**Pneumatic gantry slide, 4 in stroke**

**Who needs it and why**
Assembly plants run pick-and-place stations day and night and pay for their own repairs. They need an air-driven slide that moves a tool plate or a second axis between two set positions.

**Performance**
- Stroke 101.6 mm. Each end can be set inward by at least 15 mm with hand tools.
- Payload 72.6 kg (712 N), level and centred on the tool face, which may sink no more than 0.2 mm anywhere in the travel.
- Up to 500 mm/s at full payload, without a hard blow at either end.
- 430 N of useful force both ways at 6.9 bar.
- End positions repeat within 0.1 mm.
- 10 cycles a minute, 4,000 hours a year.

**Limits**
- At most 540 mm long, 140 mm wide and 60 mm above the base, without air fittings.
- Under 4 kg, so that one fitter can lift it into place.
- Indoors, 5 to 40 °C, dry dust; filtered air.

**What it fits**
- The base supports it at its two ends only: four screws on 251.5 x 109.5 mm, either 3/8-24 from below or 5/16 in cap screws from above. Two 3/16 in dowels stand on the centre line, 251.5 mm apart.
- Tool plates: 5/16-18 on 47.5 x 38.1 mm, 1/4-20 on 35.1 x 19.1 mm, 10-32 on 19.1 x 31.8 mm.
- A second axis: four 5/16 in screws from below or 3/8-24 from above, on 77.7 x 42.9 mm.
- Air lines: 1/8 NPT.

**Upkeep**
- A plant fitter changes a worn drive within 30 minutes, with the slide on its base and the tool in place.
- End-position switches can be added later without a new drive.

**Commercial**
- 500 a year.
- Price aim US$900 each, with all tooling included.

The designer's answer:

## What 72.6 kg at 500 mm/s asks for

The payload presses on the tool face with 712 N. At 0.5 m/s it holds 9.1 J (½ × 72.6 × 0.5²), and the cylinder keeps pushing while the load is being stopped. With 430 N on about 74 kg of moving mass, the carriage gains 5.8 m/s² and reaches full speed in 22 mm, so the speed is within reach of a 101.6 mm stroke.

Ten cycles a minute for 4,000 hours is 2.4 million stops at each end and 488 km of travel a year. That rules out soft stop faces and favours rolling bearings.

## A guide held only at its ends

Profile rails would be stiff, but they need a machined bed along their whole length, and this base gives support only at the ends. Two round shafts between two end bars bridge the gap. The bars are 25.4 mm thick, so with the given screw pattern their inner faces stand 226 mm apart.

Four self-aligning ball bearings share the load at 178 N each, in pairs 57 mm apart on each shaft. A 15.85 mm shaft, taken as simply supported, sags 0.12 mm at mid-travel: 178 × 84.5 × (3 × 226² − 4 × 84.5²) / (24 × 205,000 × 3,098). A 12.7 mm shaft would sag 0.30 mm and miss the limit. The balls run directly on the steel, so I take case-hardened, ground shafting of 60 HRC. Its core stays soft enough to tap for the end screws.

The shafts lie 82.55 mm apart and 28.6 mm above the base. A 28.6 mm bearing with 11.1 mm of aluminium above and below gives a carriage 50.8 mm thick. It runs 3.2 mm clear of the base, and its tool face is at 54 mm.

## Where the cylinder goes

A cylinder under the carriage would need 33 + 51 = 84 mm of height, against 60 allowed. The carriage could itself be the cylinder, riding on a fixed piston. Stroke, piston and two head spigots then take 122 mm, and the 226 mm span less the stroke leaves 124 mm. That gives no room for rod seals and end gaps, and a worn seal would cost the plant a carriage.

So the cylinder stands outside one bar, on the shafts' level, and overhangs by 152 mm. It does not move, so no hose flexes.

A 1-1/16 in bore gives 395 N at 6.9 bar before friction, which is too little. The 1-1/4 in bore gives 546 N out (792 mm² × 0.69) and 512 N back beside the 7.9 mm rod. On the weaker side 82 N is left for seals, wipers and bearings.

## Stopping in the same place, gently

Stops on a tail rod behind the cylinder would be easy to reach. That rod adds a full stroke to the length, 531 mm in all, before any shock absorber is fitted behind it. I put the stops between the bars and the carriage instead.

Each bar has a 1/4-28 stop screw that meets a hardened stud on the carriage. It winds in by up to 20 mm and still fills its lock nut. Beside it a hydraulic shock absorber takes the energy over 19.6 mm: 9.1 J of payload, 0.2 J of carriage and 10.7 J of thrust make 20 J, against a rating of 28 J. It keeps 0.8 mm of its stroke when the metal stops meet.

Both shocks lie between the shafts, since the base screws and the width limit take the space outside. On the far bar the shock sits on the centre line and strikes in a recess 10.4 mm deep. On the cylinder bar the cylinder has that place, so the shock sits 27 mm aside and 14 mm above the base. From its axis there is 14 mm to the cylinder and to the base, enough for a 26 mm box spanner. The price is a turning moment on the carriage: about 1 kN mean × 27 mm = 27 N·m, or 236 N sideways on each bearing. Lying 14.6 mm below the shafts, it adds 128 N up or down.

## A coupling that forgives misalignment

A rod fixed rigidly to a carriage on two shafts would load its bush sideways with every error of alignment. The rod therefore screws into a flanged nut that floats 0.8 mm sideways with 0.1 mm of end play, held in the carriage by a screwed-in housing. The rod's point bottoms in the nut. That sets the piston's travel without measuring, with 1.3 mm left to each head at full stroke.

## A cylinder that is changed whole

Tie rods would let the plant reseal the cylinder, at the cost of larger heads, four rods and their nuts. The price aim decides against them. A drawn 304 tube with a 0.79 mm wall is rolled into grooves in two turned aluminium heads. Hoop stress is 14 MPa (0.69 × 15.9 / 0.79).

To answer the repair need, the whole cylinder comes off by one nut on its threaded nose. A pin in the front head takes that nut's 15 N·m, so the rolled joints see none of it. The piston carries a magnet ring, and aluminium and 304 let its field reach a clamp-on switch.

## Cut from stock at 500 a year

The carriage holds about 390 cm³ of metal: 1.06 kg in aluminium, 3.1 kg in steel. Steel would use most of the 4 kg on one piece, so carriage, covers and bars are 6061-T6, hard anodised. A casting would still need every bore and face machined, and its tooling would fall on few pieces. Milling from plate and flat bar needs no dies.

Both bearing lines are bored straight through from one end, which keeps each pair in line. Spacers and screwed covers then hold the bearings, so the bores need no inner shoulders. The bars share their hole pattern and differ only where the cylinder, shock and dowel go.

The stops and studs are 42CrMo4 with hardened faces. The coupler is free-cutting steel, turned and zinc plated. Bearings, wipers, shocks and screws are bought in inch sizes that a plant can restock.

## Putting it together and keeping it running

The rod enters the front head tail first, so its 5/16-24 thread never passes the seal lip. The piston is screwed on with sealant and staked, then the tube and rear head follow and both ends are rolled. The carriage gets its coupler, bearings and covers on the bench.

Each stop screw goes into its bar first, from the inside, as its head can't pass the thread. Then the cylinder goes into its bar, the shafts into their seats and the carriage onto the shafts. The coupler is turned onto the rod until it bottoms. The far bar closes the frame, and each shaft's two screws are tightened against each other. The shocks come last, once the stops are set.

To change a cylinder, the fitter frees the jam nut, turns the coupler off the rod, slides the carriage to the far end and takes the jam nut off. Even with the far stop fully in and the carriage held against it, 69 mm is open between the pushed-in rod and the coupler for a short box spanner on the nose nut. No cable, valve or switch is fitted.

## Check against the brief

**Travel.** Stroke: met, 101.6 mm with stops and shocks backed off. End setting: met, 20 mm at each end against 15 mm asked, though the lock nut beside the cylinder clears it by only 1.6 mm and needs a slim open spanner.

**Load and speed.** Sag: to be tested; the shafts take 0.12 mm and leave 0.08 mm for bearings and seats. Speed: to be tested; the shocks have the energy rating, but each must also shed 12 kJ an hour. Force: to be tested; it holds only if losses on the return stay under 82 N. Repeatability and yearly duty: to be tested.

**Size and mass.** Met: 486 mm long at full stroke (540 allowed), 125.7 mm wide (140), 54 mm high (60). Mass: met, about 3.5 kg with both shocks, under the 4 kg limit.

**Surroundings.** To be tested. A wiper closes each end of both bearing lines against dust.

**Fits.** Base, tool plate, second axis and air connections: met. The bars have 3/8-24 threads and 8.5 mm holes for 5/16 in screws on 251.5 x 109.5 mm, and a hole and a slot for the 3/16 in dowels 251.5 mm apart. The tool threads lie on 47.5 x 38.1, 35.1 x 19.1 and 19.1 x 31.8 mm, the second axis on 77.7 x 42.9 mm, and both ports are 1/8 NPT.

**Upkeep.** The 30-minute cylinder change is to be tried. Switches: the magnet is there; switching through the tube is to be tested.

**Price.** Not costed: parts, assembly and tooling must still be summed against US$900. Stock-cut parts, the rolled cylinder and bought bearings serve it.

**Weak spots.** A worn rod seal costs a whole cylinder. New bearings mean taking off the far bar and the carriage, then aligning the bars again. Tall payloads are the main concern: mean braking of 6.4 m/s² puts 464 N at the load's centre, so every 100 mm above the shafts adds 46 N·m to bearings 57 mm apart. A height limit must be set by test, once the bearings' life is worked out for the height of the buyer's load. The brief doesn't give that height, so the buyer has still to state it. Nothing holds the carriage when air fails, and it closes on the bars with up to 546 N, so the station must guard it.

design.py (build123d, millimetres) builds the pieces and their assembly, and ends with product, the parts list, where each made piece names the folder of its shop programs. Its other words: bodies: what moves as one, the first standing still; joins: how the copies of a body hold; joints: a tree, each at 0 in the pose drawn; after: joints that move first; stops: copies that meet at the end of a range; followers: pushed along until they touch; springs: their two ends; order: each copy with the way it comes from, and how far; show: about six seconds of the product at work; stands: false if it is held, hung or bolted down; mounted: what a wall, door or bench holds; carries: the load of its use; yearly: how many are made in a year; spec: the ratings, loads, sizes and flows of such a product; drives: what moves each axis; tools: tool points with their payload. Part 1 of 2:

FILE: design.py
"""Pneumatic gantry slide: a double-acting round cylinder, 4 in stroke, linear ball bearings, a shock absorber at each end.

The slide's own frame: X along the travel, Y across the shafts, Z up from the mounting face.
Round pieces are built about their own Z axis.
"""

from collections import namedtuple
from math import cos, pi, radians, tan

from build123d import *


INCH = 25.4

# Unified threads (ASME B1.1): major diameter, pitch, tap drill
Thread = namedtuple("Thread", "name d pitch drill")
UNC_8 = Thread("8-32 UNC", 0.164 * INCH, INCH / 32, 3.45)
UNF_10 = Thread("10-32 UNF", 0.190 * INCH, INCH / 32, 4.05)
UNC_1_4 = Thread("1/4-20 UNC", INCH / 4, INCH / 20, 5.1)
UNF_1_4 = Thread("1/4-28 UNF", INCH / 4, INCH / 28, 5.5)
UNC_5_16 = Thread("5/16-18 UNC", 5 / 16 * INCH, INCH / 18, 6.6)
UNF_5_16 = Thread("5/16-24 UNF", 5 / 16 * INCH, INCH / 24, 6.9)
UNF_3_8 = Thread("3/8-24 UNF", 3 / 8 * INCH, INCH / 24, 8.5)
UNF_9_16 = Thread("9/16-18 UNF", 9 / 16 * INCH, INCH / 18, 12.9)
UNF_5_8 = Thread("5/8-18 UNF", 5 / 8 * INCH, INCH / 18, 14.5)
UNEF_1_1_8 = Thread("1-1/8-18 UNEF", 1.125 * INCH, INCH / 18, 27.15)
TAP_RUN = 3  # pitches that a blind hole is drilled past its thread
REAM_DRILLS = {3 / 16 * INCH: 4.55, INCH / 8: 3.0}  # the drill that goes before each reamer
REAM_RUN = 1  # how far it goes past the reamer
EDGE = 0.3  # broken edge
LEAD = 0.4  # lead-in at the mouth of a hole

# Air ports, 1/8-27 NPT and NPTF (ASME B1.20.1, B1.20.3)
NPT_PITCH, NPT_TAPER, NPT_GAUGE_D = INCH / 27, 1 / 16, 0.3736 * INCH  # the taper is on the diameter; pitch diameter E1
NPT_HEIGHT = (cos(radians(30)) - 2 * 0.094) * NPT_PITCH  # crest and root truncated to suit both standards
NPT_TURNS, NPT_DRILL = 10, 8.2  # a fitting is hand tight at a depth of 4.7 and wrench tight at 7.5
NPT_GAUGE_DEPTH = EDGE + NPT_HEIGHT / 2  # the first thread, where the pitch cone meets the mouth's chamfer
NPT_MAJOR, NPT_MINOR = (NPT_GAUGE_D + NPT_TAPER * NPT_GAUGE_DEPTH + s * NPT_HEIGHT for s in (1, -1))  # at the mouth
NPT_L, NPT_CONE_L = NPT_TURNS * NPT_PITCH, (NPT_MINOR - NPT_DRILL) / NPT_TAPER

# Travel
STROKE = 4 * INCH
END_GAP = INCH / 4  # carriage to bar at each end of the full stroke
CARRIAGE_X = -4  # where the carriage stands, from the middle of the frame
TRIM_IN, TRIM_OUT = 17, 13.5  # how far the retract and extend stops are wound in
TRIM_MOST = 20  # as far as a stop goes in with its nut full of thread

# Carriage
CARRIAGE_L, CARRIAGE_W, CARRIAGE_T = 4.40 * INCH, 4.63 * INCH, 2 * INCH
CARRIAGE_Z = INCH / 8  # its underside above the mounting face
TOOL_FACE = CARRIAGE_Z + CARRIAGE_T
COVER_T = 0.20 * INCH
BODY_L = CARRIAGE_L - 2 * COVER_T
POCKET_L, POCKET_W, POCKET_DEPTH, POCKET_R = 2.25 * INCH, 1.75 * INCH, 13 / 16 * INCH, INCH / 4
BOLT_PITCH_X, BOLT_PITCH_Y = 3.06 * INCH, 1.69 * INCH
RECESS_D, RECESS_DEPTH = 17, 0.41 * INCH  # takes the extend shock's button; depth from the cover's face
# Tool face: thread, depth, pitch in X, pitch in Y
TOOL_THREADS = [
    (UNC_5_16, 0.50 * INCH, 1.87 * INCH, 1.50 * INCH),
    (UNC_1_4, 0.37 * INCH, 1.38 * INCH, 0.75 * INCH),
    (UNF_10, 0.33 * INCH, 0.75 * INCH, 1.25 * INCH),
]
DOWEL_D, SMALL_DOWEL_D = 3 / 16 * INCH, INCH / 8  # ASME B18.8.2 dowel pins
# Tool face: diameter, depth and places of the dowel holes
TOOL_DOWELS = [
    (DOWEL_D, 0.37 * INCH, [(s * TOOL_THREADS[0][2] / 2, 0) for s in (-1, 1)] + [(0, s * TOOL_THREADS[0][3] / 2) for s in (-1, 1)]),
    (SMALL_DOWEL_D, 0.25 * INCH, [(s * TOOL_THREADS[2][2] / 2, 0) for s in (-1, 1)]),
]

# End bars
BAR_T, BAR_L, BAR_H = INCH, 4.95 * INCH, 2 * INCH
SPAN = CARRIAGE_L + STROKE + 2 * END_GAP  # between the bars
OUTSIDE = SPAN / 2 + BAR_T  # a bar's outer face from the middle
AXIS_Z = 1.125 * INCH  # shafts, cylinder and stops above the mounting face
BASE_PITCH = 4.31 * INCH
MOUNT_DEPTH = 0.59 * INCH  # of the 3/8-24 mounting threads
BOLT_CLEAR = UNF_3_8.drill  # passes a 5/16 screw
CBORE_D, CBORE_DEPTH = 12.5, 9  # for an ASME B18.3 5/16 cap screw
DOWEL_DEPTH = 0.30 * INCH

# Guide
SHAFT_PITCH = 3.25 * INCH
PILOT_D, PILOT_DEPTH = 5 / 8 * INCH, INCH / 4  # the shafts' seats in the bars
SHAFT_D = 0.624 * INCH  # class L shafting for 5/8 linear ball bearings, sold ground and 60 HRC at its skin
SHAFT_L = SPAN + 2 * PILOT_DEPTH
SHAFT_LEAD = 0.8
SHAFT_TAP = 0.75 * INCH
SHAFT_SCREW_L = INCH
BEARING_D, BEARING_L = 1.125 * INCH, 1.5 * INCH  # inch-series linear ball bearing for a 5/8 shaft
WIPER_T = INCH / 8
SPACER_D, SPACER_BORE = BEARING_D - 0.2, 7 / 8 * INCH
BEARING_PLAY = 0.4  # end play of a bore's stack, so that the covers never clamp the bearings
SPACER_L = BODY_L - 2 * (BEARING_L + WIPER_T) - BEARING_PLAY
COVER_SHAFT_HOLE = 19
COVER_INSET = INCH / 4  # cover screws from the edges
COVER_SCREW_L, COVER_HEAD_D, COVER_CLEAR, COVER_TAP = INCH / 2, 0.36 * INCH, 4.5, 10
CONE, HEAD_SINK = 82, 0.2  # ASME B18.3 flat heads, and how far they lie under the face

# Stops
STOP_Y = 15 / 16 * INCH
STOP_L, STOP_LEAD, STOP_HEAD_D, STOP_HEAD_L = 2 * INCH, 0.6, 7 / 16 * INCH, 9 / 16 * INCH
STOP_KEY, STOP_KEY_DEPTH, STOP_PILOT_D, STOP_PILOT_DEPTH = INCH / 8, 3.5, 3.2, 4.5  # hexagon socket
STOP_SINK = 0.2  # how far under the bar's face a stop lies when it is wound right out
STOP_ROOM = STOP_HEAD_L + STOP_SINK  # depth of the counterbore that takes the head
STOP_NUT_AF, STOP_NUT_T = 3 / 8 * INCH, INCH / 8
STUD_D, STUD_H = 5 / 16 * INCH, END_GAP
STUD_HOLE, STUD_PRESS = 3 / 16 * INCH, 0.04  # the reamed seat in the cover, and the shank's interference
STUD_SHANK_D, STUD_SHANK_L = STUD_HOLE + STUD_PRESS, COVER_T - EDGE
STUD_LEAD, STUD_LEAD_L, STUD_RELIEF_D, STUD_RELIEF_W = 0.2, 0.6, 4.3, 1.1
RELIEF_R = 0.5  # root radius of the reliefs on stud and stop screw

# Shock absorbers
# The retract shock has 14 of room to the cylinder and to the base, for a 26 mm box spanner; the other is on the centre line.
SHOCK_Y, SHOCK_Z = -27, 14
SHOCK_L, SHOCK_STROKE, SHOCK_ROD_D = 3.375 * INCH, 0.80 * INCH, INCH / 8
SHOCK_TAIL_D, SHOCK_TAIL_L, SHOCK_AF, SHOCK_FLAT_L = 12.3, 6, INCH / 2, 11.5
BUTTON_D, BUTTON_L, COLLAR_D, COLLAR_L = 10, 9.5, 8, 2.5
SHOCK_RESERVE = 0.03 * INCH  # stroke left when the stop is met
SHOCK_NUT_AF, SHOCK_NUT_T = 3 / 4 * INCH, 3 / 16 * INCH
SHOCK_BORE, SHOCK_BORE_L, CARRIER_L, METER_BORE, SHOCK_PISTON_L = 10.5, 76, 24, 7, 4
FOAM_BORE, FOAM_L = 6, 11
METER_L, METER_FLOOR = SHOCK_BORE_L - CARRIER_L, 2
SHOCK_SPRING_L = METER_L - METER_FLOOR - SHOCK_PISTON_L  # as fitted; 56 long when free
ORIFICE_D, ORIFICE_SHARES = 0.15, (0.3, 0.6, 0.8, 0.95)  # and the share of the stroke at which each is covered
CHECK_D, CHECK_BORE, CHECK_W, CHECK_FLOAT = METER_BORE - 0.02, 5.4, 1.5, 0.3  # the floating ring in the piston's groove
CHECK_SEAT_D, CHECK_SEAT_L, CHECK_GROOVE_D = 6.5, 1.2, 4.6
CHECK_Z = -CARRIER_L - CHECK_SEAT_L - CHECK_W  # the ring's edge that covers the orifices
REFILL_W, REFILL_DEPTH = 2, 1  # oil ways in the piston and in the metering tube's mouth

# Cylinder
TUBE_D, OVERHANG = 21 / 16 * INCH, 6 * INCH
TUBE_WALL = INCH / 32  # drawn cylinder tube, polished inside as sold
BORE = TUBE_D - 2 * TUBE_WALL
FRONT_HEAD_L, REAR_HEAD_L = 0.80 * INCH, 0.30 * INCH  # what stands outside the tube
TUBE_L = OVERHANG - FRONT_HEAD_L - REAR_HEAD_L
TUBE_LEAD, TUBE_LEAD_L = 0.45, 1.2  # 20 degree lead-in for the piston seal and the O-rings
ROLL_DEPTH, ROLL_FLAT = 0.7, 1.5  # the groove that each end of the tube is rolled into
ORING_BORE, ORING_CORD = 29, 1.5
ORING_GROOVE_D, ORING_GROOVE_W = BORE - 2.3, 2  # squeezes the cord by 23%
SPIGOT_D, SPIGOT_LAND = BORE - 0.05, 0.9  # a land lies on each side of the O-ring
ORING_Z = ROLL_FLAT + ROLL_DEPTH + SPIGOT_LAND  # where its groove begins, from the head's shoulder
SPIGOT_L = ORING_Z + ORING_GROOVE_W + SPIGOT_LAND
NOSE_L, NOSE_LEAD, NOSE_PILOT_D, NOSE_PILOT_L = INCH / 2, 1, 0.624 * INCH, 3
RELIEF_W = 2.5  # thread reliefs
NOSE_RELIEF_D, SMALL_RELIEF_D = 14, 5.1
NOSE_SEAT_D, NOSE_WEB = 0.627 * INCH, 6  # the pilot's bore, and what the nose nut clamps of the bar
NOSE_NUT_AF, NOSE_NUT_T = 13 / 16 * INCH, 7 / 32 * INCH
NUT_ROOM_D, NUT_ROOM_DEPTH = 30, BAR_T - NOSE_WEB  # takes the nose nut's socket, and the coupler
CLOCK_PIN_D, CLOCK_PIN_L, CLOCK_PIN_R = 0.1252 * INCH, 3 / 8 * INCH, 12.5  # turns the front port to the tool side
CLOCK_SEAT_D, CLOCK_SEAT_L, CLOCK_HOLE = 0.1245 * INCH, 6, 3.4  # tight in the head, free in the bar
PORT_Z, SPOT_D, SPOT_DEPTH = -INCH / 2, INCH / 2, 1.3  # front port from the head's shoulder, and its spot face
PORT_FACE = TUBE_D / 2 - SPOT_DEPTH
PASSAGE_D, PASSAGE_DEPTH, ROD_CLEAR = 13, 20, 8.5
REAR_AF, REAR_FLAT_L = INCH, 0.19 * INCH
BUSH_BORE, BUSH_SEAT_D, BUSH_L = 0.314 * INCH, 7 / 16 * INCH, INCH / 2  # inch-series sintered sleeve, its bore as fitted
BUSH_PRESS = 0.05  # its outside over the seat
CUP_H, CUP_GROOVE_W = 3 / 32 * INCH, 2.8  # the rod's U-cup
XRING_CORD, XRING_LOBE = 0.103 * INCH, 0.5  # AS568-121 four-lobed ring, which seals both ways and has no lip to fold
XRING_GROOVE_D, XRING_GROOVE_W = BORE - 4.6, 3  # squeezes it by 12%
MAGNET_D, MAGNET_BORE, MAGNET_W = 31.2, 25, 2.2
PISTON_D, PISTON_LAND = BORE - 0.2, 1
MAGNET_Z = 2 * PISTON_LAND + XRING_GROOVE_W
PISTON_GROOVES = [(PISTON_LAND, XRING_GROOVE_W, XRING_GROOVE_D), (MAGNET_Z, MAGNET_W, MAGNET_BORE)]  # start, width, floor diameter
PISTON_RIM_L = MAGNET_Z + MAGNET_W + PISTON_LAND
HUB_D, HUB_L = 11, 5  # the piston's hub runs into the front head's passage
PISTON_L = PISTON_RIM_L + HUB_L
STAKE = 0.8  # the rod's end is spread this far into the piston's countersink
STAKE_STOCK, TAIL_LEAD = 0.3, 0.5  # what the tail has over, and its chamfer, before staking
ROD_D, ROD_LEAD = 5 / 16 * INCH, 0.7
ROD_SHOULDER_D, ROD_CONE_L = 7.4, 0.8  # the cone that opens the rod seal from its heel
ROD_THREAD_L, ROD_ENGAGED = 5 / 8 * INCH, 3 / 8 * INCH
ROD_POINT_D, ROD_POINT_L = INCH / 4, 4.2  # bottoms in the coupler nut, which centres the piston's travel
ROD_AF, ROD_FLAT_L = INCH / 4, 5
JAM_NUT_AF, JAM_NUT_T = INCH / 2, 3 / 16 * INCH

# Floating coupler: a flanged nut, greased, that slides sideways between the floor of its room and a screwed-in housing
COUPLER_AF, COUPLER_HEX_L, COUPLER_PROUD = INCH / 2, INCH / 2, 9
COUPLER_TIP_D, COUPLER_TIP_L = COUPLER_AF - 0.2, 0.6  # the hexagon's chamfer
COUPLER_NECK_D, COUPLER_TAP, COUPLER_HOLE_L = 14.5, ROD_ENGAGED + 1, ROD_ENGAGED + ROD_POINT_L
COUPLER_FLOAT, COUPLER_PLAY = 0.8, 0.1  # sideways and endwise
FLANGE_D, FLANGE_T = 22.4, 3.2
HOUSING_BORE, HOUSING_CUP_D, HOUSING_CUP_L = COUPLER_NECK_D + 2 * COUPLER_FLOAT, FLANGE_D + 2 * COUPLER_FLOAT, FLANGE_T + COUPLER_PLAY
HOUSING_PILOT_D, HOUSING_PILOT_L, HOUSING_THREAD_L = 26.7, 4.5, 7.2
HOUSING_AF, HOUSING_BOSS_D, HOUSING_HEX_L = 3 / 4 * INCH, 21.8, 4
HOUSING_L = HOUSING_PILOT_L + HOUSING_THREAD_L + HOUSING_HEX_L
HOUSING_ROOM_DEPTH = HOUSING_L + EDGE  # in the carriage
HOUSING_TAP = HOUSING_ROOM_DEPTH - HOUSING_PILOT_L + 1.5
COUPLER_L = HOUSING_ROOM_DEPTH + COVER_T + COUPLER_PROUD

# Places along the travel, worked out
LEFT_FACE = CARRIAGE_X - CARRIAGE_L / 2
HOUSING_X = LEFT_FACE + COVER_T + HOUSING_ROOM_DEPTH
TUBE_X = -OUTSIDE - FRONT_HEAD_L - TUBE_L  # its rear end
OVERTRAVEL = (TUBE_L - 2 * SPIGOT_L - PISTON_RIM_L - COUPLER_PLAY - STROKE) / 2  # 1.3 from piston to head at each end of the full stroke
PISTON_X = TUBE_X + SPIGOT_L + OVERTRAVEL + COUPLER_PLAY + STROKE / 2 + CARRIAGE_X  # its rear face
ROD_L = LEFT_FACE - COUPLER_PROUD + COUPLER_HOLE_L - PISTON_X - PISTON_L  # from the piston to the tip
ROD_THREAD_END = ROD_L - ROD_POINT_L
ROD_PLAIN_L = ROD_THREAD_END - ROD_THREAD_L
STOP_IN_X, STOP_OUT_X = -SPAN / 2 + TRIM_IN, SPAN / 2 - TRIM_OUT  # their striking faces
SHOCK_SETBACK = COLLAR_L + BUTTON_L + SHOCK_RESERVE - STUD_H
SHOCK_IN_X, SHOCK_OUT_X = STOP_IN_X - SHOCK_SETBACK, STOP_OUT_X + SHOCK_SETBACK - RECESS_DEPTH  # their noses

# Hole patterns: (Y, Z) on the end faces, (X, Y) on the others
SHAFTS = [(-SHAFT_PITCH / 2, AXIS_Z), (SHAFT_PITCH / 2, AXIS_Z)]
COVER_SCREWS = [(0, CARRIAGE_Z + COVER_INSET)] + [(s * (CARRIAGE_W / 2 - COVER_INSET), TOOL_FACE - COVER_INSET) for s in (-1, 1)]
CLOCK_PIN = (0, AXIS_Z - CLOCK_PIN_R)
BASE_HOLES = [(0, -BASE_PITCH / 2), (0, BASE_PITCH / 2)]

FOOT, HANGING = (Align.CENTER, Align.CENTER, Align.MIN), (Align.CENTER, Align.CENTER, Align.MAX)


def corners(pitch_x, pitch_y):
    """The four places of a centred rectangular pattern."""
    return [(i * pitch_x / 2, j * pitch_y / 2) for i, j in ((-1, -1), (1, -1), (1, 1), (-1, 1))]


def end_face(x, places):
    """Hole places, given as (Y, Z), on the end face at x."""
    return [Location(Plane((x, y, z), z_dir=(x, 0, 0))) for y, z in places]


def underside(z, places):
    """Hole places, given as (X, Y), on a face that looks down."""
    return [Location(Plane((x, y, z), z_dir=(0, 0, -1))) for x, y in places]


def topside(z, places):
    """Hole places, given as (X, Y), on a face that looks up."""
    return [Location((x, y, z)) for x, y in places]


def half_section(*points):
    """The sketch that a round piece is revolved from; points are (diameter, z)."""
    with BuildSketch(Plane.XZ) as section:
        with BuildLine():
            Polyline(*[(d / 2, z) for d, z in points], close=True)
        make_face()
    return section.sketch


def ring_section(bore, outside, length, edge):
    """The half section of a sleeve with all four edges chamfered."""
    return half_section(
        (bore + 2 * edge, 0), (outside - 2 * edge, 0), (outside, edge), (outside, length - edge),
        (outside - 2 * edge, length), (bore + 2 * edge, length), (bore, length - edge), (bore, edge))


def led_hole(d, depth, lead=LEAD):
    """A hole with a 45 degree lead-in, at the current places."""
    Cylinder(d / 2, depth, align=HANGING, mode=Mode.SUBTRACT)
    Cone(d / 2, d / 2 + lead, lead, align=HANGING, mode=Mode.SUBTRACT)


def tapped_hole(thread, depth):
    """A blind tapped hole, at the current places."""
    led_hole(thread.d, depth, EDGE)
    Hole(thread.drill / 2, depth + TAP_RUN * thread.pitch)


def dowel_hole(d, depth):
    """A blind reamed hole, at the current places."""
    led_hole(d, depth, EDGE)
    Hole(REAM_DRILLS[d] / 2, depth + REAM_RUN)


def cone_depth(head_d, d):
    """The height of a flat head's cone between two diameters."""
    return (head_d - d) / 2 / tan(radians(CONE / 2))


def seat_d(head_d):
    """The countersink that puts a flat head just under the face."""
    return head_d + 2 * HEAD_SINK * tan(radians(CONE / 2))


def hexagon(across_flats, z):
    with BuildSketch(Plane.XY.offset(z)) as sketch:
        RegularPolygon(across_flats / 2, 6, major_radius=False)
    return sketch.sketch


def wrench_hexagon(across_flats, z, length):
    """Cuts a round boss to a hexagon, from z downward."""
    with BuildSketch(Plane.XY.offset(z)) as waste:
        Circle(across_flats)
        RegularPolygon(across_flats / 2, 6, major_radius=False, mode=Mode.SUBTRACT)
    extrude(waste.sketch, -length, mode=Mode.SUBTRACT)


def flat_ring(bore, outside):
    with BuildSketch() as sketch:
        Circle(outside / 2)
        Circle(bore / 2, mode=Mode.SUBTRACT)
    return sketch.sketch


def relief_section(floor, z, width):
    """The sketch that a relief groove with rounded roots is revolved from; it runs from z upward."""
    with BuildSketch(Plane.XZ) as section:
        with Locations((floor / 2, z)):
            RectangleRounded(floor, width, RELIEF_R, align=(Align.MIN, Align.MIN))
    return section.sketch


def wrench_flats(across, z, length):
    """Cuts two flats that face +X and -X, from z upward."""
    with Locations((across, 0, z), (-across, 0, z)):
        Box(across, 2 * across, length, align=FOOT, mode=Mode.SUBTRACT)


# Frame


def bar_features():
    """What both end bars share. The origin is the middle of the mounting face; +X faces the carriage."""
    with Locations(*underside(0, BASE_HOLES)):
        led_hole(UNF_3_8.d, MOUNT_DEPTH, EDGE)
        Hole(BOLT_CLEAR / 2, BAR_H)
    with Locations(*topside(BAR_H, BASE_HOLES)):
        led_hole(CBORE_D, CBORE_DEPTH, EDGE)
    with Locations(*end_face(BAR_T / 2, SHAFTS)):
        led_hole(PILOT_D, PILOT_DEPTH)
    with Locations(*end_face(-BAR_T / 2, SHAFTS)):
        led_hole(CBORE_D, CBORE_DEPTH, EDGE)
        Hole(BOLT_CLEAR / 2, BAR_T)
    with Locations(*end_face(BAR_T / 2, [(STOP_Y, AXIS_Z)])):
        led_hole(CBORE_D, STOP_ROOM, EDGE)
    with Locations(*end_face(-BAR_T / 2, [(STOP_Y, AXIS_Z)])):
        led_hole(UNF_1_4.d, BAR_T, EDGE)


def shock_hole(y, z):
    with Locations(*end_face(BAR_T / 2, [(y, z)]), *end_face(-BAR_T / 2, [(y, z)])):
        led_hole(UNF_9_16.d, BAR_T, EDGE)


def make_cylinder_bar():
    with BuildPart() as bar:
        Box(BAR_T, BAR_L, BAR_H, align=FOOT)
        chamfer(bar.edges(), EDGE)
        bar_features()
        shock_hole(SHOCK_Y, SHOCK_Z)
        with Locations(*end_face(-BAR_T / 2, [(0, AXIS_Z)])):
            led_hole(NOSE_SEAT_D, BAR_T)
        with Locations(*end_face(-BAR_T / 2, [CLOCK_PIN])):
            led_hole(CLOCK_HOLE, NOSE_WEB, EDGE)
        with Locations(*end_face(BAR_T / 2, [(0, AXIS_Z)])):
            led_hole(NUT_ROOM_D, NUT_ROOM_DEPTH)
        with Locations(*underside(0, [(0, 0)])):
            dowel_hole(DOWEL_D, DOWEL_DEPTH)
    return bar.part


def make_far_bar():
    with BuildPart() as bar:
        Box(BAR_T, BAR_L, BAR_H, align=FOOT)
        chamfer(bar.edges(), EDGE)
        bar_features()
        shock_hole(0, AXIS_Z)
        with BuildSketch():
            Rectangle(BAR_T, DOWEL_D)  # slot for the second 3/16 dowel
        extrude(amount=DOWEL_DEPTH, mode=Mode.SUBTRACT)
    return bar.part


def make_guide_shaft():
    with BuildPart() as shaft:
        Cylinder(SHAFT_D / 2, SHAFT_L, align=FOOT)
        chamfer(shaft.edges().filter_by(GeomType.CIRCLE), SHAFT_LEAD)
        with Locations(*underside(0, [(0, 0)]), *topside(SHAFT_L, [(0, 0)])):
            tapped_hole(UNF_5_16, SHAFT_TAP)
    return shaft.part


def make_stop_screw():
    """The striking face is at z = 0 and the shank points to +Z."""
    with BuildPart() as screw:
        revolve(half_section(
            (0, 0), (STOP_HEAD_D - 2 * LEAD, 0), (STOP_HEAD_D, LEAD), (STOP_HEAD_D, STOP_HEAD_L),
            (UNF_1_4.d, STOP_HEAD_L), (UNF_1_4.d, STOP_L - STOP_LEAD), (UNF_1_4.d - 2 * STOP_LEAD, STOP_L), (0, STOP_L)), Axis.Z)
        revolve(relief_section(SMALL_RELIEF_D, STOP_HEAD_L, RELIEF_W), Axis.Z, mode=Mode.SUBTRACT)
        with Locations((0, 0, STOP_L)):
            Hole(STOP_PILOT_D / 2, STOP_PILOT_DEPTH)
        extrude(hexagon(STOP_KEY, STOP_L), -STOP_KEY_DEPTH, mode=Mode.SUBTRACT)
    return screw.part


# Carriage


def make_carriage():
    """In the slide's frame, centred on X; the coupler is at -X."""
    with BuildPart() as body:
        with Locations((0, 0, CARRIAGE_Z)):
            Box(BODY_L, CARRIAGE_W, CARRIAGE_T, align=FOOT)
        chamfer(body.edges(), EDGE)
        with BuildSketch(Plane.XY.offset(CARRIAGE_Z)):
            RectangleRounded(POCKET_L, POCKET_W, POCKET_R)
        extrude(amount=POCKET_DEPTH, mode=Mode.SUBTRACT)
        chamfer(body.faces().sort_by(Axis.Z)[0].inner_wires()[0].edges(), EDGE)
        with Locations(*underside(CARRIAGE_Z, corners(BOLT_PITCH_X, BOLT_PITCH_Y))):
            led_hole(CBORE_D, CBORE_DEPTH, EDGE)
            Hole(BOLT_CLEAR / 2, CARRIAGE_T)
        with Locations(*topside(TOOL_FACE, corners(BOLT_PITCH_X, BOLT_PITCH_Y))):
            led_hole(UNF_3_8.d, MOUNT_DEPTH, EDGE)
        for thread, depth, pitch_x, pitch_y in TOOL_THREADS:
            with Locations(*topside(TOOL_FACE, corners(pitch_x, pitch_y))):
                tapped_hole(thread, depth)
        for d, depth, places in TOOL_DOWELS:
            with Locations(*topside(TOOL_FACE, places)):
                dowel_hole(d, depth)
        for x in (-BODY_L / 2, BODY_L / 2):
            with Locations(*end_face(x, SHAFTS)):
                led_hole(BEARING_D, BODY_L)
            with Locations(*end_face(x, COVER_SCREWS)):
                tapped_hole(UNC_8, COVER_TAP)
        with Locations(*end_face(-BODY_L / 2, [(0, AXIS_Z)])):
            led_hole(UNEF_1_1_8.d, HOUSING_TAP)
            Hole(UNEF_1_1_8.drill / 2, HOUSING_ROOM_DEPTH)
        with Locations(*end_face(BODY_L / 2, [(0, AXIS_Z)])):
            led_hole(RECESS_D, RECESS_DEPTH - COVER_T)
    return body.part


def make_carriage_cover():
    """Lies on z = 0 with its outer face up; X and Y are the slide's Y and Z. It fits either end."""
    with BuildPart() as cover:
        with BuildSketch():
            with Locations((0, CARRIAGE_Z + CARRIAGE_T / 2)):
                Rectangle(CARRIAGE_W, CARRIAGE_T)
        extrude(amount=COVER_T)
        chamfer(cover.edges().filter_by(Axis.Z, reverse=True), EDGE)
        with Locations(*topside(COVER_T, SHAFTS)):
            led_hole(COVER_SHAFT_HOLE, COVER_T, EDGE)
        with Locations((0, AXIS_Z, COVER_T)):
            led_hole(RECESS_D, COVER_T, EDGE)
        with Locations((-STOP_Y, AXIS_Z, COVER_T)):
            led_hole(STUD_HOLE, COVER_T, EDGE)
        with Locations(*topside(COVER_T, COVER_SCREWS)):
            CounterSinkHole(COVER_CLEAR / 2, seat_d(COVER_HEAD_D) / 2, COVER_T, CONE)
    return cover.part


def make_strike_stud():
    """A rest button: its shoulder, at z = 0, bears all round on the cover, and the striking face looks to +Z."""
    with BuildPart() as stud:
        revolve(half_section(
            (0, -STUD_SHANK_L), (STUD_SHANK_D - 2 * STUD_LEAD, -STUD_SHANK_L), (STUD_SHANK_D, STUD_LEAD_L - STUD_SHANK_L), (STUD_SHANK_D, 0),
            (STUD_D, 0), (STUD_D, STUD_H - LEAD), (STUD_D - 2 * LEAD, STUD_H), (0, STUD_H)), Axis.Z)
        revolve(relief_section(STUD_RELIEF_D, -STUD_RELIEF_W, STUD_RELIEF_W), Axis.Z, mode=Mode.SUBTRACT)
    return stud.part


def make_bearing_spacer():
    with BuildPart() as spacer:
        revolve(ring_section(SPACER_BORE, SPACER_D, SPACER_L, EDGE), Axis.Z)
    return spacer.part


def make_linear_bearing():
    """A polymer cage with five hardened load plates and two retaining grooves."""
    with BuildPart() as bearing:  # the ball tracks are left solid
        revolve(ring_section(PILOT_D, BEARING_D - 0.02, BEARING_L, 0.6), Axis.Z)
        for z in (4, BEARING_L - 5.5):
            revolve(half_section((BEARING_D - 1.6, z), (BEARING_D, z), (BEARING_D, z + 1.5), (BEARING_D - 1.6, z + 1.5)), Axis.Z, mode=Mode.SUBTRACT)
        with BuildSketch(Plane.XY.offset(8)):
            with PolarLocations(BEARING_D / 2, 5):
                Rectangle(1.6, 6)
        extrude(amount=BEARING_L - 16, mode=Mode.SUBTRACT)
    return bearing.part


def make_wiper():
    """Its lip points to +Z."""
    with BuildPart() as wiper:  # its steel case is drawn as one with the rubber
        revolve(half_section(
            (PILOT_D + 1.5, 0), (BEARING_D - 2 * EDGE, 0), (BEARING_D, EDGE), (BEARING_D, WIPER_T), (PILOT_D + 4.5, WIPER_T),
            (PILOT_D + 4.5, WIPER_T / 2), (PILOT_D + 1, WIPER_T), (SHAFT_D - 0.3, WIPER_T), (SHAFT_D - 0.3, WIPER_T - 0.4)), Axis.Z)
    return wiper.part


# Floating coupler


def make_coupler_housing():
    """Its pilot stands on z = 0, on the same floor as the nut's flange, so the cup's depth alone sets the end play."""
    d, shoulder = UNEF_1_1_8.d, HOUSING_L - HOUSING_HEX_L
    with BuildPart() as housing:
        revolve(half_section(
            (0, 0), (HOUSING_PILOT_D - 2 * EDGE, 0), (HOUSING_PILOT_D, EDGE), (HOUSING_PILOT_D, HOUSING_PILOT_L),
            (d, HOUSING_PILOT_L + (d - HOUSING_PILOT_D) / 2), (d, shoulder), (HOUSING_BOSS_D, shoulder),
            (HOUSING_BOSS_D, HOUSING_L - LEAD), (HOUSING_BOSS_D - 2 * LEAD, HOUSING_L), (0, HOUSING_L)), Axis.Z)
        wrench_hexagon(HOUSING_AF, HOUSING_L, HOUSING_HEX_L)
        with Locations(*underside(0, [(0, 0)])):
            led_hole(HOUSING_CUP_D, HOUSING_CUP_L, EDGE)
        with Locations(*underside(HOUSING_CUP_L, [(0, 0)])):
            led_hole(HOUSING_BORE, HOUSING_L, EDGE)
    return housing.part


def make_coupler_nut():
    """The flange stands on z = 0; the rod's point bears on the flat floor of the tapped hole."""
    with BuildPart() as nut:
        revolve(half_section(
            (0, 0), (FLANGE_D - 2 * EDGE, 0), (FLANGE_D, EDGE), (FLANGE_D, FLANGE_T), (COUPLER_NECK_D, FLANGE_T),
            (COUPLER_NECK_D, COUPLER_L - COUPLER_TIP_L), (COUPLER_TIP_D, COUPLER_L), (0, COUPLER_L)), Axis.Z)
        wrench_hexagon(COUPLER_AF, COUPLER_L, COUPLER_HEX_L)
        with Locations((0, 0, COUPLER_L)):
            led_hole(UNF_5_16.d, COUPLER_TAP, EDGE)
            Hole(UNF_5_16.drill / 2, COUPLER_HOLE_L)
    return nut.part


# Cylinder


def spigot(shoulder, way):
    """A head's outline from its shoulder to the end that goes into the tube, which lies toward way: roll groove, then O-ring groove."""
    floor, past = BORE - 2 * ROLL_DEPTH, ORING_Z + ORING_GROOVE_W
    steps = [
        (TUBE_D, 0), (floor, 0), (floor, ROLL_FLAT), (SPIGOT_D, ROLL_FLAT + ROLL_DEPTH),
        (SPIGOT_D, ORING_Z), (ORING_GROOVE_D, ORING_Z), (ORING_GROOVE_D, past), (SPIGOT_D, past),
        (SPIGOT_D, SPIGOT_L - EDGE), (SPIGOT_D - 2 * EDGE, SPIGOT_L)]
    return [(d, shoulder + way * z) for d, z in steps]


def npt_port(depth):
    """A 1/8 NPT port, at the current places: the taper thread at its major diameter, the rest of its cone, and the drilled way on."""
    Cone((NPT_MAJOR - NPT_TAPER * NPT_L) / 2, NPT_MAJOR / 2, NPT_L, align=HANGING, mode=Mode.SUBTRACT)
    Cone(NPT_DRILL / 2, NPT_MINOR / 2, NPT_CONE_L, align=HANGING, mode=Mode.SUBTRACT)
    Cone(NPT_MINOR / 2, NPT_MAJOR / 2 + EDGE, NPT_HEIGHT + EDGE, align=HANGING, mode=Mode.SUBTRACT)
    Hole(NPT_DRILL / 2, depth)


def make_front_head():
    """The mounting shoulder is at z = 0, the nose points to +Z, the port to +X, and the clocking pin lies opposite."""
    with BuildPart() as head:
        revolve(half_section(
            (0, NOSE_L), (UNF_5_8.d - 2 * NOSE_LEAD, NOSE_L), (UNF_5_8.d, NOSE_L - NOSE_LEAD), (UNF_5_8.d, NOSE_PILOT_L + RELIEF_W),
            (NOSE_RELIEF_D, NOSE_PILOT_L + RELIEF_W), (NOSE_RELIEF_D, NOSE_PILOT_L), (NOSE_PILOT_D, NOSE_PILOT_L), (NOSE_PILOT_D, 0),
            (TUBE_D - 2 * LEAD, 0), (TUBE_D, -LEAD), *spigot(-FRONT_HEAD_L, -1), (0, -FRONT_HEAD_L - SPIGOT_L)), Axis.Z)
        with Locations((0, 0, NOSE_L)):
            led_hole(BUSH_SEAT_D, BUSH_L + CUP_GROOVE_W, EDGE)
            Hole(ROD_CLEAR / 2)
        with Locations(*underside(-FRONT_HEAD_L - SPIGOT_L, [(0, 0)])):
            led_hole(PASSAGE_D, PASSAGE_DEPTH)
        with Locations((-CLOCK_PIN_R, 0, 0)):
            led_hole(CLOCK_SEAT_D, CLOCK_SEAT_L, EDGE)
        with Locations(*end_face(PORT_FACE, [(0, PORT_Z)])):
            Cylinder(SPOT_D / 2, TUBE_D, align=FOOT, mode=Mode.SUBTRACT)
            npt_port(PORT_FACE)
    return head.part


def make_rear_head():
    """The outer end is at z = 0."""
    with BuildPart() as head:
        revolve(half_section(
            (0, 0), (TUBE_D - 2 * LEAD, 0), (TUBE_D, LEAD), *spigot(REAR_HEAD_L, 1), (0, REAR_HEAD_L + SPIGOT_L)), Axis.Z)
        with Locations(*underside(0, [(0, 0)])):
            npt_port(REAR_HEAD_L + SPIGOT_L)
        wrench_flats(REAR_AF, 0, REAR_FLAT_L)
    return head.part


def tube_section(rolled):
    """The tube's wall, with both ends rolled in by so much."""
    def neck(d):
        return [(d - 2 * rolled, ROLL_FLAT), (d, ROLL_FLAT + rolled)] if rolled else []

    outside = [(TUBE_D - 2 * rolled, 0), *neck(TUBE_D)]
    inside = [(BORE + 2 * (TUBE_LEAD - rolled), 0), (BORE - 2 * rolled, TUBE_LEAD_L), *neck(BORE)]
    end = [*reversed(inside), *outside]
    return half_section(*end, *[(d, TUBE_L - z) for d, z in reversed(end)])


def make_cylinder_tube():
    """With both ends rolled into the heads."""
    with BuildPart() as tube:
        revolve(tube_section(ROLL_DEPTH), Axis.Z)
    return tube.part


def make_tube_blank():
    """The tube before its ends are rolled."""
    with BuildPart() as tube:
        revolve(tube_section(0), Axis.Z)
    return tube.part


def make_piston():
    """The rear face is at z = 0."""
    with BuildPart() as piston:
        Cylinder(PISTON_D / 2, PISTON_RIM_L, align=FOOT)
        Cylinder(HUB_D / 2, PISTON_L, align=FOOT)
        chamfer(piston.edges().filter_by(GeomType.CIRCLE).group_by(SortBy.RADIUS)[-1], EDGE)
        chamfer(piston.edges().sort_by(Axis.Z)[-1], EDGE)
        for z, width, floor in PISTON_GROOVES:
            revolve(half_section((floor, z), (BORE, z), (BORE, z + width), (floor, z + width)), Axis.Z, mode=Mode.SUBTRACT)
        with Locations(*underside(0, [(0, 0)])):
            led_hole(UNF_1_4.d, PISTON_L, STAKE)
    return piston.part


def make_piston_rod(staked=True):
    """The shoulder that the piston bears on is at z = 0; the tip points to +Z."""
    d, end = UNF_1_4.d, -PISTON_L
    if staked:
        tail = [(0, end), (d + 2 * STAKE, end), (d, end + STAKE)]
    else:
        tail = [(0, end - STAKE_STOCK), (d - 2 * TAIL_LEAD, end - STAKE_STOCK), (d, end - STAKE_STOCK + TAIL_LEAD)]
    with BuildPart() as rod:
        revolve(half_section(
            *tail, (d, -RELIEF_W), (SMALL_RELIEF_D, -RELIEF_W), (SMALL_RELIEF_D, 0), (ROD_SHOULDER_D, 0), (ROD_D, ROD_CONE_L),
            (ROD_D, ROD_THREAD_END - ROD_LEAD), (ROD_POINT_D, ROD_THREAD_END), (ROD_POINT_D, ROD_L - LEAD),
            (ROD_POINT_D - 2 * LEAD, ROD_L), (0, ROD_L)), Axis.Z)
        wrench_flats(ROD_AF, ROD_PLAIN_L - ROD_FLAT_L, ROD_FLAT_L)
    return rod.part


def make_piston_seal():
    """As stretched into its groove, before the tube squeezes it; its middle plane is at z = 0."""
    with BuildPart() as seal:
        with BuildSketch(Plane.XZ):
            with Locations(((XRING_GROOVE_D + XRING_CORD) / 2, 0)):
                RectangleRounded(XRING_CORD, XRING_CORD, XRING_LOBE)
                with PolarLocations(0.7 * XRING_CORD, 4):
                    Circle(XRING_CORD / 3, mode=Mode.SUBTRACT)
        revolve(axis=Axis.Z)
    return seal.part


def make_rod_seal():
    """A U-cup, its lips toward +Z and spread as they are before fitting."""
    inside, outside, spread = ROD_D, BUSH_SEAT_D, 0.3
    middle, lip = (inside + outside) / 2, (outside - inside) / 4
    with BuildPart() as seal:
        revolve(half_section(
            (inside, 0), (outside - 0.2, 0), (outside + spread, CUP_H), (outside + spread - lip, CUP_H),
            (middle, CUP_H / 2), (inside - spread + lip, CUP_H), (inside - spread, CUP_H)), Axis.Z)
    return seal.part


def make_head_o_ring():
    with BuildPart() as ring:
        Torus((ORING_BORE + ORING_CORD) / 2, ORING_CORD / 2)
    return ring.part


def make_clocking_pin():
    with BuildPart() as pin:
        Cylinder(CLOCK_PIN_D / 2, CLOCK_PIN_L, align=FOOT)
        chamfer(pin.edges().filter_by(GeomType.CIRCLE), EDGE)
    return pin.part


def make_magnet_ring():
    with BuildPart() as ring:
        extrude(flat_ring(MAGNET_BORE, MAGNET_D), MAGNET_W)
    return ring.part


def make_rod_bush():
    with BuildPart() as bush:
        revolve(ring_section(BUSH_BORE, BUSH_SEAT_D + BUSH_PRESS, BUSH_L, EDGE), Axis.Z)
    return bush.part


# Shock absorber: a bought unit. The nose is at z = 0 and the plunger points to +Z.


def make_shock_body():
    with BuildPart() as body:
        tail = SHOCK_TAIL_L - SHOCK_L
        revolve(half_section(
            (0, -SHOCK_L), (SHOCK_TAIL_D - 1, -SHOCK_L), (SHOCK_TAIL_D, 0.5 - SHOCK_L), (SHOCK_TAIL_D, tail),
            (UNF_9_16.d, tail + 1), (UNF_9_16.d, -0.8), (UNF_9_16.d - 1.6, 0), (0, 0)), Axis.Z)
        wrench_flats(SHOCK_AF, tail, SHOCK_FLAT_L)
        Hole(SHOCK_BORE / 2, SHOCK_BORE_L)
    return body.part


def make_shock_carrier():
    """The rod's bearing and seal carrier, waisted for the foam."""
    with BuildPart() as carrier:
        waist = 2 - CARRIER_L
        revolve(half_section(
            (SHOCK_ROD_D + 0.05, -CARRIER_L), (SHOCK_BORE, -CARRIER_L), (SHOCK_BORE, waist), (FOAM_BORE, waist), (FOAM_BORE, waist + FOAM_L),
            (SHOCK_BORE, waist + FOAM_L), (SHOCK_BORE, -0.5), (SHOCK_ROD_D + 2, -0.5), (SHOCK_ROD_D + 2, -1.5), (SHOCK_ROD_D + 0.05, -1.5)), Axis.Z)
        with Locations((SHOCK_BORE / 2, 0, -CARRIER_L)):
            Box(2, 2, 2, align=FOOT, mode=Mode.SUBTRACT)  # oil way to the foam
    return carrier.part


def make_shock_foam():
    with BuildPart() as foam:
        extrude(Plane.XY.offset(2 - CARRIER_L) * flat_ring(FOAM_BORE, SHOCK_BORE), FOAM_L)
    return foam.part


def make_shock_metering_tube():
    """The piston's ring covers its four orifices in turn; the oil returns along the flat, and through the notch to behind the piston."""
    with BuildPart() as tube:
        with Locations((0, 0, -SHOCK_BORE_L)):
            Cylinder(SHOCK_BORE / 2, METER_L, align=FOOT)
        with Locations((0, 0, -CARRIER_L)):
            Hole(METER_BORE / 2, METER_L - METER_FLOOR)
        with Locations((SHOCK_BORE / 2, 0, -SHOCK_BORE_L)):
            Box(1.4, SHOCK_BORE, METER_L, align=FOOT, mode=Mode.SUBTRACT)
        with Locations((SHOCK_BORE / 2, 0, -CARRIER_L)):
            Box(SHOCK_BORE, REFILL_W, REFILL_DEPTH, align=HANGING, mode=Mode.SUBTRACT)
        with Locations(*end_face(SHOCK_BORE / 2, [(0, CHECK_Z - SHOCK_STROKE * share) for share in ORIFICE_SHARES])):
            Hole(ORIFICE_D / 2, SHOCK_BORE / 2)
    return tube.part


def make_shock_spring():
    with BuildPart() as spring:
        extrude(flat_ring(METER_BORE - 1.8, METER_BORE - 0.6), SHOCK_SPRING_L)
    return spring.part


def make_shock_plunger():
    with BuildPart() as plunger:  # the notched spring seat is pressed on after the check ring, and drawn as one with the piston
        back, collar = -CARRIER_L - SHOCK_PISTON_L, SHOCK_STROKE + COLLAR_L
        groove, seat = CHECK_Z - CHECK_FLOAT, CHECK_Z + CHECK_W
        revolve(half_section(
            (0, back), (CHECK_SEAT_D, back), (CHECK_SEAT_D, groove), (CHECK_GROOVE_D, groove), (CHECK_GROOVE_D, seat), (CHECK_SEAT_D, seat),
            (CHECK_SEAT_D, -CARRIER_L), (SHOCK_ROD_D, -CARRIER_L), (SHOCK_ROD_D, SHOCK_STROKE),
            (COLLAR_D - 1, SHOCK_STROKE), (COLLAR_D, SHOCK_STROKE + 0.5), (COLLAR_D, collar), (SHOCK_ROD_D, collar),
            (SHOCK_ROD_D, collar + BUTTON_L / 2), (0, collar + BUTTON_L / 2)), Axis.Z)
        with Locations((0, 0, back)), PolarLocations(CHECK_SEAT_D / 2, 2):
            Box(REFILL_W, REFILL_W, groove - back, align=FOOT, mode=Mode.SUBTRACT)
    return plunger.part


def make_shock_check_ring():
    """The oil presses it onto its seat on the working stroke; on the return it lifts off, and the tube refills under it."""
    with BuildPart() as ring:
        extrude(Plane.XY.offset(CHECK_Z) * flat_ring(CHECK_BORE, CHECK_D), CHECK_W)
    return ring.part


def make_shock_button():
    with BuildPart() as button:
        with Locations((0, 0, SHOCK_STROKE + COLLAR_L)):
            Cylinder(BUTTON_D / 2, BUTTON_L, align=FOOT)
        fillet(button.edges().filter_by(GeomType.CIRCLE), 1)
        with Locations(*underside(SHOCK_STROKE + COLLAR_L, [(0, 0)])):
            Hole(SHOCK_ROD_D / 2, BUTTON_L / 2)
    return button.part


# Screws and nuts (ASME B18.3, B18.2.2)


def make_shaft_screw():
    d, head_d = UNF_5_16.d, 15 / 32 * INCH
    with BuildPart() as screw:
        revolve(half_section(
            (0, -SHAFT_SCREW_L), (d - 1.2, -SHAFT_SCREW_L), (d, 0.6 - SHAFT_SCREW_L), (d, 0), (head_d, 0),
            (head_d, d - 0.6), (head_d - 1.2, d), (0, d)), Axis.Z)
        extrude(hexagon(INCH / 4, d), -4.5, mode=Mode.SUBTRACT)
    return screw.part


def make_cover_screw():
    d, key = UNC_8.d, 3 / 32 * INCH
    with BuildPart() as screw:
        revolve(half_section(
            (0, -COVER_SCREW_L), (d - 1, -COVER_SCREW_L), (d, 0.5 - COVER_SCREW_L), (d, -cone_depth(COVER_HEAD_D, d)), (COVER_HEAD_D, 0), (0, 0)), Axis.Z)
        extrude(hexagon(key, 0), -0.75 * key, mode=Mode.SUBTRACT)
    return screw.part


def hex_nut(thread, across_flats, thickness):
    over = across_flats / cos(radians(30)) + 0.2
    drop = (over - across_flats) / 2 * tan(radians(30))
    with BuildPart() as nut:
        extrude(hexagon(across_flats, 0), thickness)
        revolve(half_section(
            (thread.d, 0), (across_flats - 0.2, 0), (over, drop), (over, thickness - drop), (across_flats - 0.2, thickness), (thread.d, thickness)),
            Axis.Z, mode=Mode.INTERSECT)
    return nut.part


def make_jam_nut():
    return hex_nut(UNF_5_16, JAM_NUT_AF, JAM_NUT_T)


def make_nose_nut():
    return hex_nut(UNF_5_8, NOSE_NUT_AF, NOSE_NUT_T)


def make_stop_nut():
    return hex_nut(UNF_1_4, STOP_NUT_AF, STOP_NUT_T)


def make_shock_nut():
    return hex_nut(UNF_9_16, SHOCK_NUT_AF, SHOCK_NUT_T)


STAND = Pos(0, 0, BAR_L / 2) * Rot(-90, 0, 0)


def along(x, y=0, z=AXIS_Z, way=1, clock=0):
    """Places a round piece at a point of the slide's frame, its Z axis toward +X or -X, turned about it by clock."""
    return STAND * Pos(x, y, z) * Rot(0, 90 * way, 0) * Rot(0, 0, clock)


def cover_place(way):
    return STAND * Location(Plane((CARRIAGE_X + way * BODY_L / 2, 0, 0), x_dir=(0, way, 0), z_dir=(way, 0, 0)))


def point(x, y=0, z=AXIS_Z):
    """A point of the slide's frame, in the product's."""
    return [round(v, 3) for v in (STAND * Pos(x, y, z)).position]

ENDS = (-1, 1)  # retract end, extend end
SHOCKS = [along(SHOCK_IN_X, SHOCK_Y, SHOCK_Z, clock=-30), along(SHOCK_OUT_X, way=-1, clock=-45)]

if __name__ == "__main__":
    shaft, shaft_screw, cover, cover_screw = make_guide_shaft(), make_shaft_screw(), make_carriage_cover(), make_cover_screw()
    bearing, wiper, spacer, stud = make_linear_bearing(), make_wiper(), make_bearing_spacer(), make_strike_stud()
    stop, stop_nut, shock_nut = make_stop_screw(), make_stop_nut(), make_shock_nut()
    o_ring, o_ring_z = make_head_o_ring(), ORING_Z + ORING_GROOVE_W / 2
    assembly = Compound(children=[
        STAND * Pos(BAR_T / 2 - OUTSIDE, 0, 0) * make_cylinder_bar(),  # Cylinder bar-1
        STAND * Pos(OUTSIDE - BAR_T / 2, 0, 0) * Rot(0, 0, 180) * make_far_bar(),  # Far bar-1
        *[along(-SHAFT_L / 2, y) * shaft for y, _ in SHAFTS],  # Guide shaft
        *[along(s * (OUTSIDE - CBORE_DEPTH), y, way=s) * shaft_screw for s in ENDS for y, _ in SHAFTS],  # Shaft screw
        STAND * Pos(CARRIAGE_X, 0, 0) * make_carriage(),  # Carriage-1
        *[cover_place(s) * cover for s in ENDS],  # Carriage cover
        *[along(CARRIAGE_X + s * (CARRIAGE_L / 2 - HEAD_SINK), y, z, s) * cover_screw for s in ENDS for y, z in COVER_SCREWS],  # Cover screw
        *[along(CARRIAGE_X + s * CARRIAGE_L / 2, -s * STOP_Y, way=s) * stud for s in ENDS],  # Strike stud
        *[along(CARRIAGE_X - SPACER_L / 2, y) * spacer for y, _ in SHAFTS],  # Bearing spacer
        *[along(CARRIAGE_X + s * (BODY_L / 2 - WIPER_T - BEARING_L), y, way=s) * bearing for s in ENDS for y, _ in SHAFTS],  # Linear bearing
        *[along(CARRIAGE_X + s * (BODY_L / 2 - WIPER_T), y, way=s) * wiper for s in ENDS for y, _ in SHAFTS],  # Wiper
        along(HOUSING_X, way=-1) * make_coupler_housing(),  # Coupler housing-1
        along(HOUSING_X, way=-1, clock=-15) * make_coupler_nut(),  # Coupler nut-1
        along(LEFT_FACE - COUPLER_PROUD, way=-1, clock=10) * make_jam_nut(),  # Jam nut-1
        along(-OUTSIDE, clock=180) * make_front_head(),  # Front head-1
        along(-OUTSIDE - CLOCK_SEAT_L, *CLOCK_PIN) * make_clocking_pin(),  # Clocking pin-1
        along(NOSE_WEB - OUTSIDE) * make_nose_nut(),  # Nose nut-1
        *[along(TUBE_X + z) * o_ring for z in (TUBE_L - o_ring_z, o_ring_z)],  # Head O-ring
        along(TUBE_X) * make_cylinder_tube(),  # Cylinder tube-1
        along(TUBE_X - REAR_HEAD_L, clock=-68) * make_rear_head(),  # Rear head-1
        along(NOSE_L - BUSH_L - OUTSIDE) * make_rod_bush(),  # Rod bush-1
        along(NOSE_L - BUSH_L - OUTSIDE, way=-1) * make_rod_seal(),  # Rod seal-1
        along(PISTON_X) * make_piston(),  # Piston-1
        along(PISTON_X + PISTON_LAND + XRING_GROOVE_W / 2) * make_piston_seal(),  # Piston seal-1
        along(PISTON_X + MAGNET_Z) * make_magnet_ring(),  # Magnet ring-1
        along(PISTON_X + PISTON_L, clock=-60) * make_piston_rod(),  # Piston rod-1
        along(STOP_IN_X, STOP_Y, way=-1) * stop,  # Stop screw-1
        along(STOP_OUT_X, -STOP_Y) * stop,  # Stop screw-2
        *[along(s * OUTSIDE, -s * STOP_Y, way=s) * stop_nut for s in ENDS],  # Stop nut
        *[place * make_shock_body() for place in SHOCKS],  # Shock body
        *[place * make_shock_carrier() for place in SHOCKS],  # Shock carrier
        *[place * make_shock_foam() for place in SHOCKS],  # Shock foam
        *[place * make_shock_metering_tube() for place in SHOCKS],  # Shock metering tube
        *[place * Pos(0, 0, METER_FLOOR - SHOCK_BORE_L) * make_shock_spring() for place in SHOCKS],  # Shock spring
        *[place * make_shock_plunger() for place in SHOCKS],  # Shock plunger
        *[place * make_shock_check_ring() for place in SHOCKS],  # Shock check ring
        *[place * make_shock_button() for place in SHOCKS],  # Shock button
        along(-OUTSIDE, SHOCK_Y, SHOCK_Z, -1, 18) * shock_nut,  # Shock nut-1
        along(OUTSIDE) * shock_nut,  # Shock nut-2
    ])


def thread_at(thread, male, start, end):
    """A thread between two points of a piece; a number is a place on its Z axis."""
    start, end = ([0, 0, p] if isinstance(p, (int, float)) else list(p) for p in (start, end))
    return {"male": male, "d": round(thread.d, 3), "pitch": round(thread.pitch, 3), "from": start, "to": end}


def copies(piece, *numbers):
    return [f"{piece}-{n}" for n in numbers]


def put(names, way, travel, **more):
    """A step of the order: the copies come from -x (way = -1) or +x."""
    return {"put": names, "from": [way, 0, 0], "travel": travel, **more}


def turns(distance, thread):
    """The degrees that move a screw so far."""
    return round(360 * distance / thread.pitch, 1)


def made(folder, material, finish, *threads, **more):
    return {"folder": folder, "material": material, "finish": finish, **({"threads": list(threads)} if threads else {}), **more}


def bought(name, material, finish, *threads, **more):
    return {"bought": name, "material": material, "finish": finish, **({"threads": list(threads)} if threads else {}), **more}


ALUMINIUM, HARD_COAT = "aluminium 6061-T6", "#5c5850 anodised aluminium"
# The rated load at full speed and the thrust bring each shock 20 J.
SHOCK = "hydraulic shock absorber 9/16-18, 0.80 in stroke, 28 J a stroke, self-compensating, spring return"
BAR_STOP_THREAD = thread_at(UNF_1_4, False, (-BAR_T / 2, STOP_Y, AXIS_Z), (BAR_T / 2 - STOP_ROOM, STOP_Y, AXIS_Z))
SHOCK_FIXED = ("Shock body", "Shock carrier", "Shock foam", "Shock metering tube", "Shock spring")
SHOCK_MOVING = ("Shock plunger", "Shock check ring", "Shock button")
# What is set by hand: name, place, way out, thread, how far it is wound in, its lock nut and the bar that this bears on
ADJUSTERS = [
    ("retract stop", point(-OUTSIDE, STOP_Y), -1, UNF_1_4, TRIM_IN, "Stop nut-1", "Cylinder bar-1"),
    ("extend stop", point(OUTSIDE, -STOP_Y), 1, UNF_1_4, TRIM_OUT, "Stop nut-2", "Far bar-1"),
    ("retract shock", point(-OUTSIDE, SHOCK_Y, SHOCK_Z), -1, UNF_9_16, TRIM_IN, "Shock nut-1", "Cylinder bar-1"),
    ("extend shock", point(OUTSIDE), 1, UNF_9_16, TRIM_OUT, "Shock nut-2", "Far bar-1"),
]
BACKED_OFF = {name + part: turns(trim, thread) for name, _, _, thread, trim, _, _ in ADJUSTERS for part in ("", " nut")}


def adjuster_joints(name, at, way, thread, trim, nut, bar):
    """The screw turns in its bar and the lock nut on the screw: backed off before the screw goes in, run down after it comes out."""
    inward, outward = turns(trim - TRIM_MOST, thread), turns(trim, thread)
    both = {"type": "screw", "at": at, "pitch": round(thread.pitch, 5), "range": [inward, outward], "holds_by": [nut, bar]}
    return [
        {"name": name, "on": "frame", "moves": name, "axis": [way, 0, 0], "after": {f"{name} nut": inward}, **both},
        {"name": f"{name} nut", "on": name, "moves": f"{name} nut", "axis": [-way, 0, 0], "after": {name: outward}, **both},
    ]


RETRACTED, EXTENDED = -STROKE / 2 - CARRIAGE_X, STROKE / 2 - CARRIAGE_X
PRESSURE, RATED_LOAD = 6.9, 712  # bar (100 psi) and N (160 lb)
PUSH, PULL = (round(PRESSURE / 10 * pi / 4 * (BORE ** 2 - rod ** 2)) for rod in (0, ROD_D))  # N

# Supply: filtered air at up to 6.9 bar from the host's five-port valve, whose dump valve is the stop circuit.
# No cable, board or switch is fitted.
# The carriage closes on the bars with that force: the host guards it, and its flow controls set the speed.
product = {
    "name": "Pneumatic gantry slide",
    "yearly": 500,
    "pieces": {
        "Cylinder bar": made(
            "cylinder_bar", ALUMINIUM, HARD_COAT, BAR_STOP_THREAD,
            thread_at(UNF_9_16, False, (-BAR_T / 2, SHOCK_Y, SHOCK_Z), (BAR_T / 2, SHOCK_Y, SHOCK_Z))),
        "Far bar": made(
            "far_bar", ALUMINIUM, HARD_COAT, BAR_STOP_THREAD, thread_at(UNF_9_16, False, (-BAR_T / 2, 0, AXIS_Z), (BAR_T / 2, 0, AXIS_Z))),
        "Guide shaft": made("guide_shaft", "hardened shaft steel", "polished steel"),
        "Carriage": made(
            "carriage", ALUMINIUM, HARD_COAT, thread_at(UNEF_1_1_8, False, (-BODY_L / 2, 0, AXIS_Z), (HOUSING_TAP - BODY_L / 2, 0, AXIS_Z))),
        "Carriage cover": made("carriage_cover", ALUMINIUM, HARD_COAT),
        "Strike stud": made("strike_stud", "alloy steel 42CrMo4", "blackened steel"),
        "Bearing spacer": made("bearing_spacer", ALUMINIUM, "aluminium"),
        "Stop screw": made(
            "stop_screw", "alloy steel 42CrMo4", "blackened steel", thread_at(UNF_1_4, True, STOP_HEAD_L + RELIEF_W, STOP_L)),
        "Coupler housing": made(
            "coupler_housing", "free-cutting steel 11SMnPb30", "zinc steel", thread_at(UNEF_1_1_8, True, HOUSING_PILOT_L, HOUSING_L - HOUSING_HEX_L)),
        "Coupler nut": made("coupler_nut", "free-cutting steel 11SMnPb30", "zinc steel", thread_at(UNF_5_16, False, COUPLER_L, COUPLER_L - COUPLER_TAP)),
        "Front head": made("front_head", ALUMINIUM, "aluminium", thread_at(UNF_5_8, True, NOSE_PILOT_L + RELIEF_W, NOSE_L)),
        "Rear head": made("rear_head", ALUMINIUM, "aluminium"),
        "Cylinder tube": made("cylinder_tube", "stainless steel 304", "stainless steel", set=True),
        "Piston": made("piston", ALUMINIUM, "aluminium", thread_at(UNF_1_4, False, STAKE, PISTON_L)),
        "Piston rod": made(
            "piston_rod", "stainless steel 304", "stainless steel", thread_at(UNF_1_4, True, STAKE - PISTON_L, -RELIEF_W),
            thread_at(UNF_5_16, True, ROD_PLAIN_L, ROD_THREAD_END), set=True),
        "Linear bearing": bought("self-aligning linear ball bearing 5/8 x 1-1/8 x 1-1/2 in", "steel", "black plastic", grams=45),
        "Wiper": bought("steel-backed shaft wiper 5/8 x 1-1/8 x 1/8 in, NBR", "rubber NBR", "black rubber", grams=4),
        "Piston seal": bought("X-ring seal AS568-121, 1-1/16 x 1-1/4 x 3/32 in, NBR", "rubber NBR", "black rubber"),
        "Head O-ring": bought(f"ORING {ORING_BORE}x{ORING_CORD}", "rubber NBR", "black rubber"),
        "Rod seal": bought("U-cup seal 5/16 x 7/16 x 3/32 in, NBR", "rubber NBR", "black rubber"),
        "Magnet ring": bought("flexible NBR-bonded ferrite piston magnet for a 1-1/4 in bore", "rubber NBR", "dark brown rubber", grams=2),
        "Rod bush": bought("oiled sintered bronze bush 5/16 x 7/16 x 1/2 in", "sintered bronze", "bronze"),
        "Clocking pin": bought("dowel pin 1/8 x 3/8 in, ASME B18.8.2", "steel", "steel"),
        "Shock body": bought(SHOCK, "steel", "zinc steel", thread_at(UNF_9_16, True, 0, SHOCK_TAIL_L - SHOCK_L), grams=52),
        "Shock carrier": bought(SHOCK, "steel", "steel", grams=9),
        "Shock foam": bought(SHOCK, "foam", "yellow foam", grams=0.2),
        "Shock metering tube": bought(SHOCK, "steel", "steel", grams=18),
        "Shock spring": bought(SHOCK, "spring steel", "steel", grams=1),
        "Shock plunger": bought(SHOCK, "steel", "chrome", grams=5),
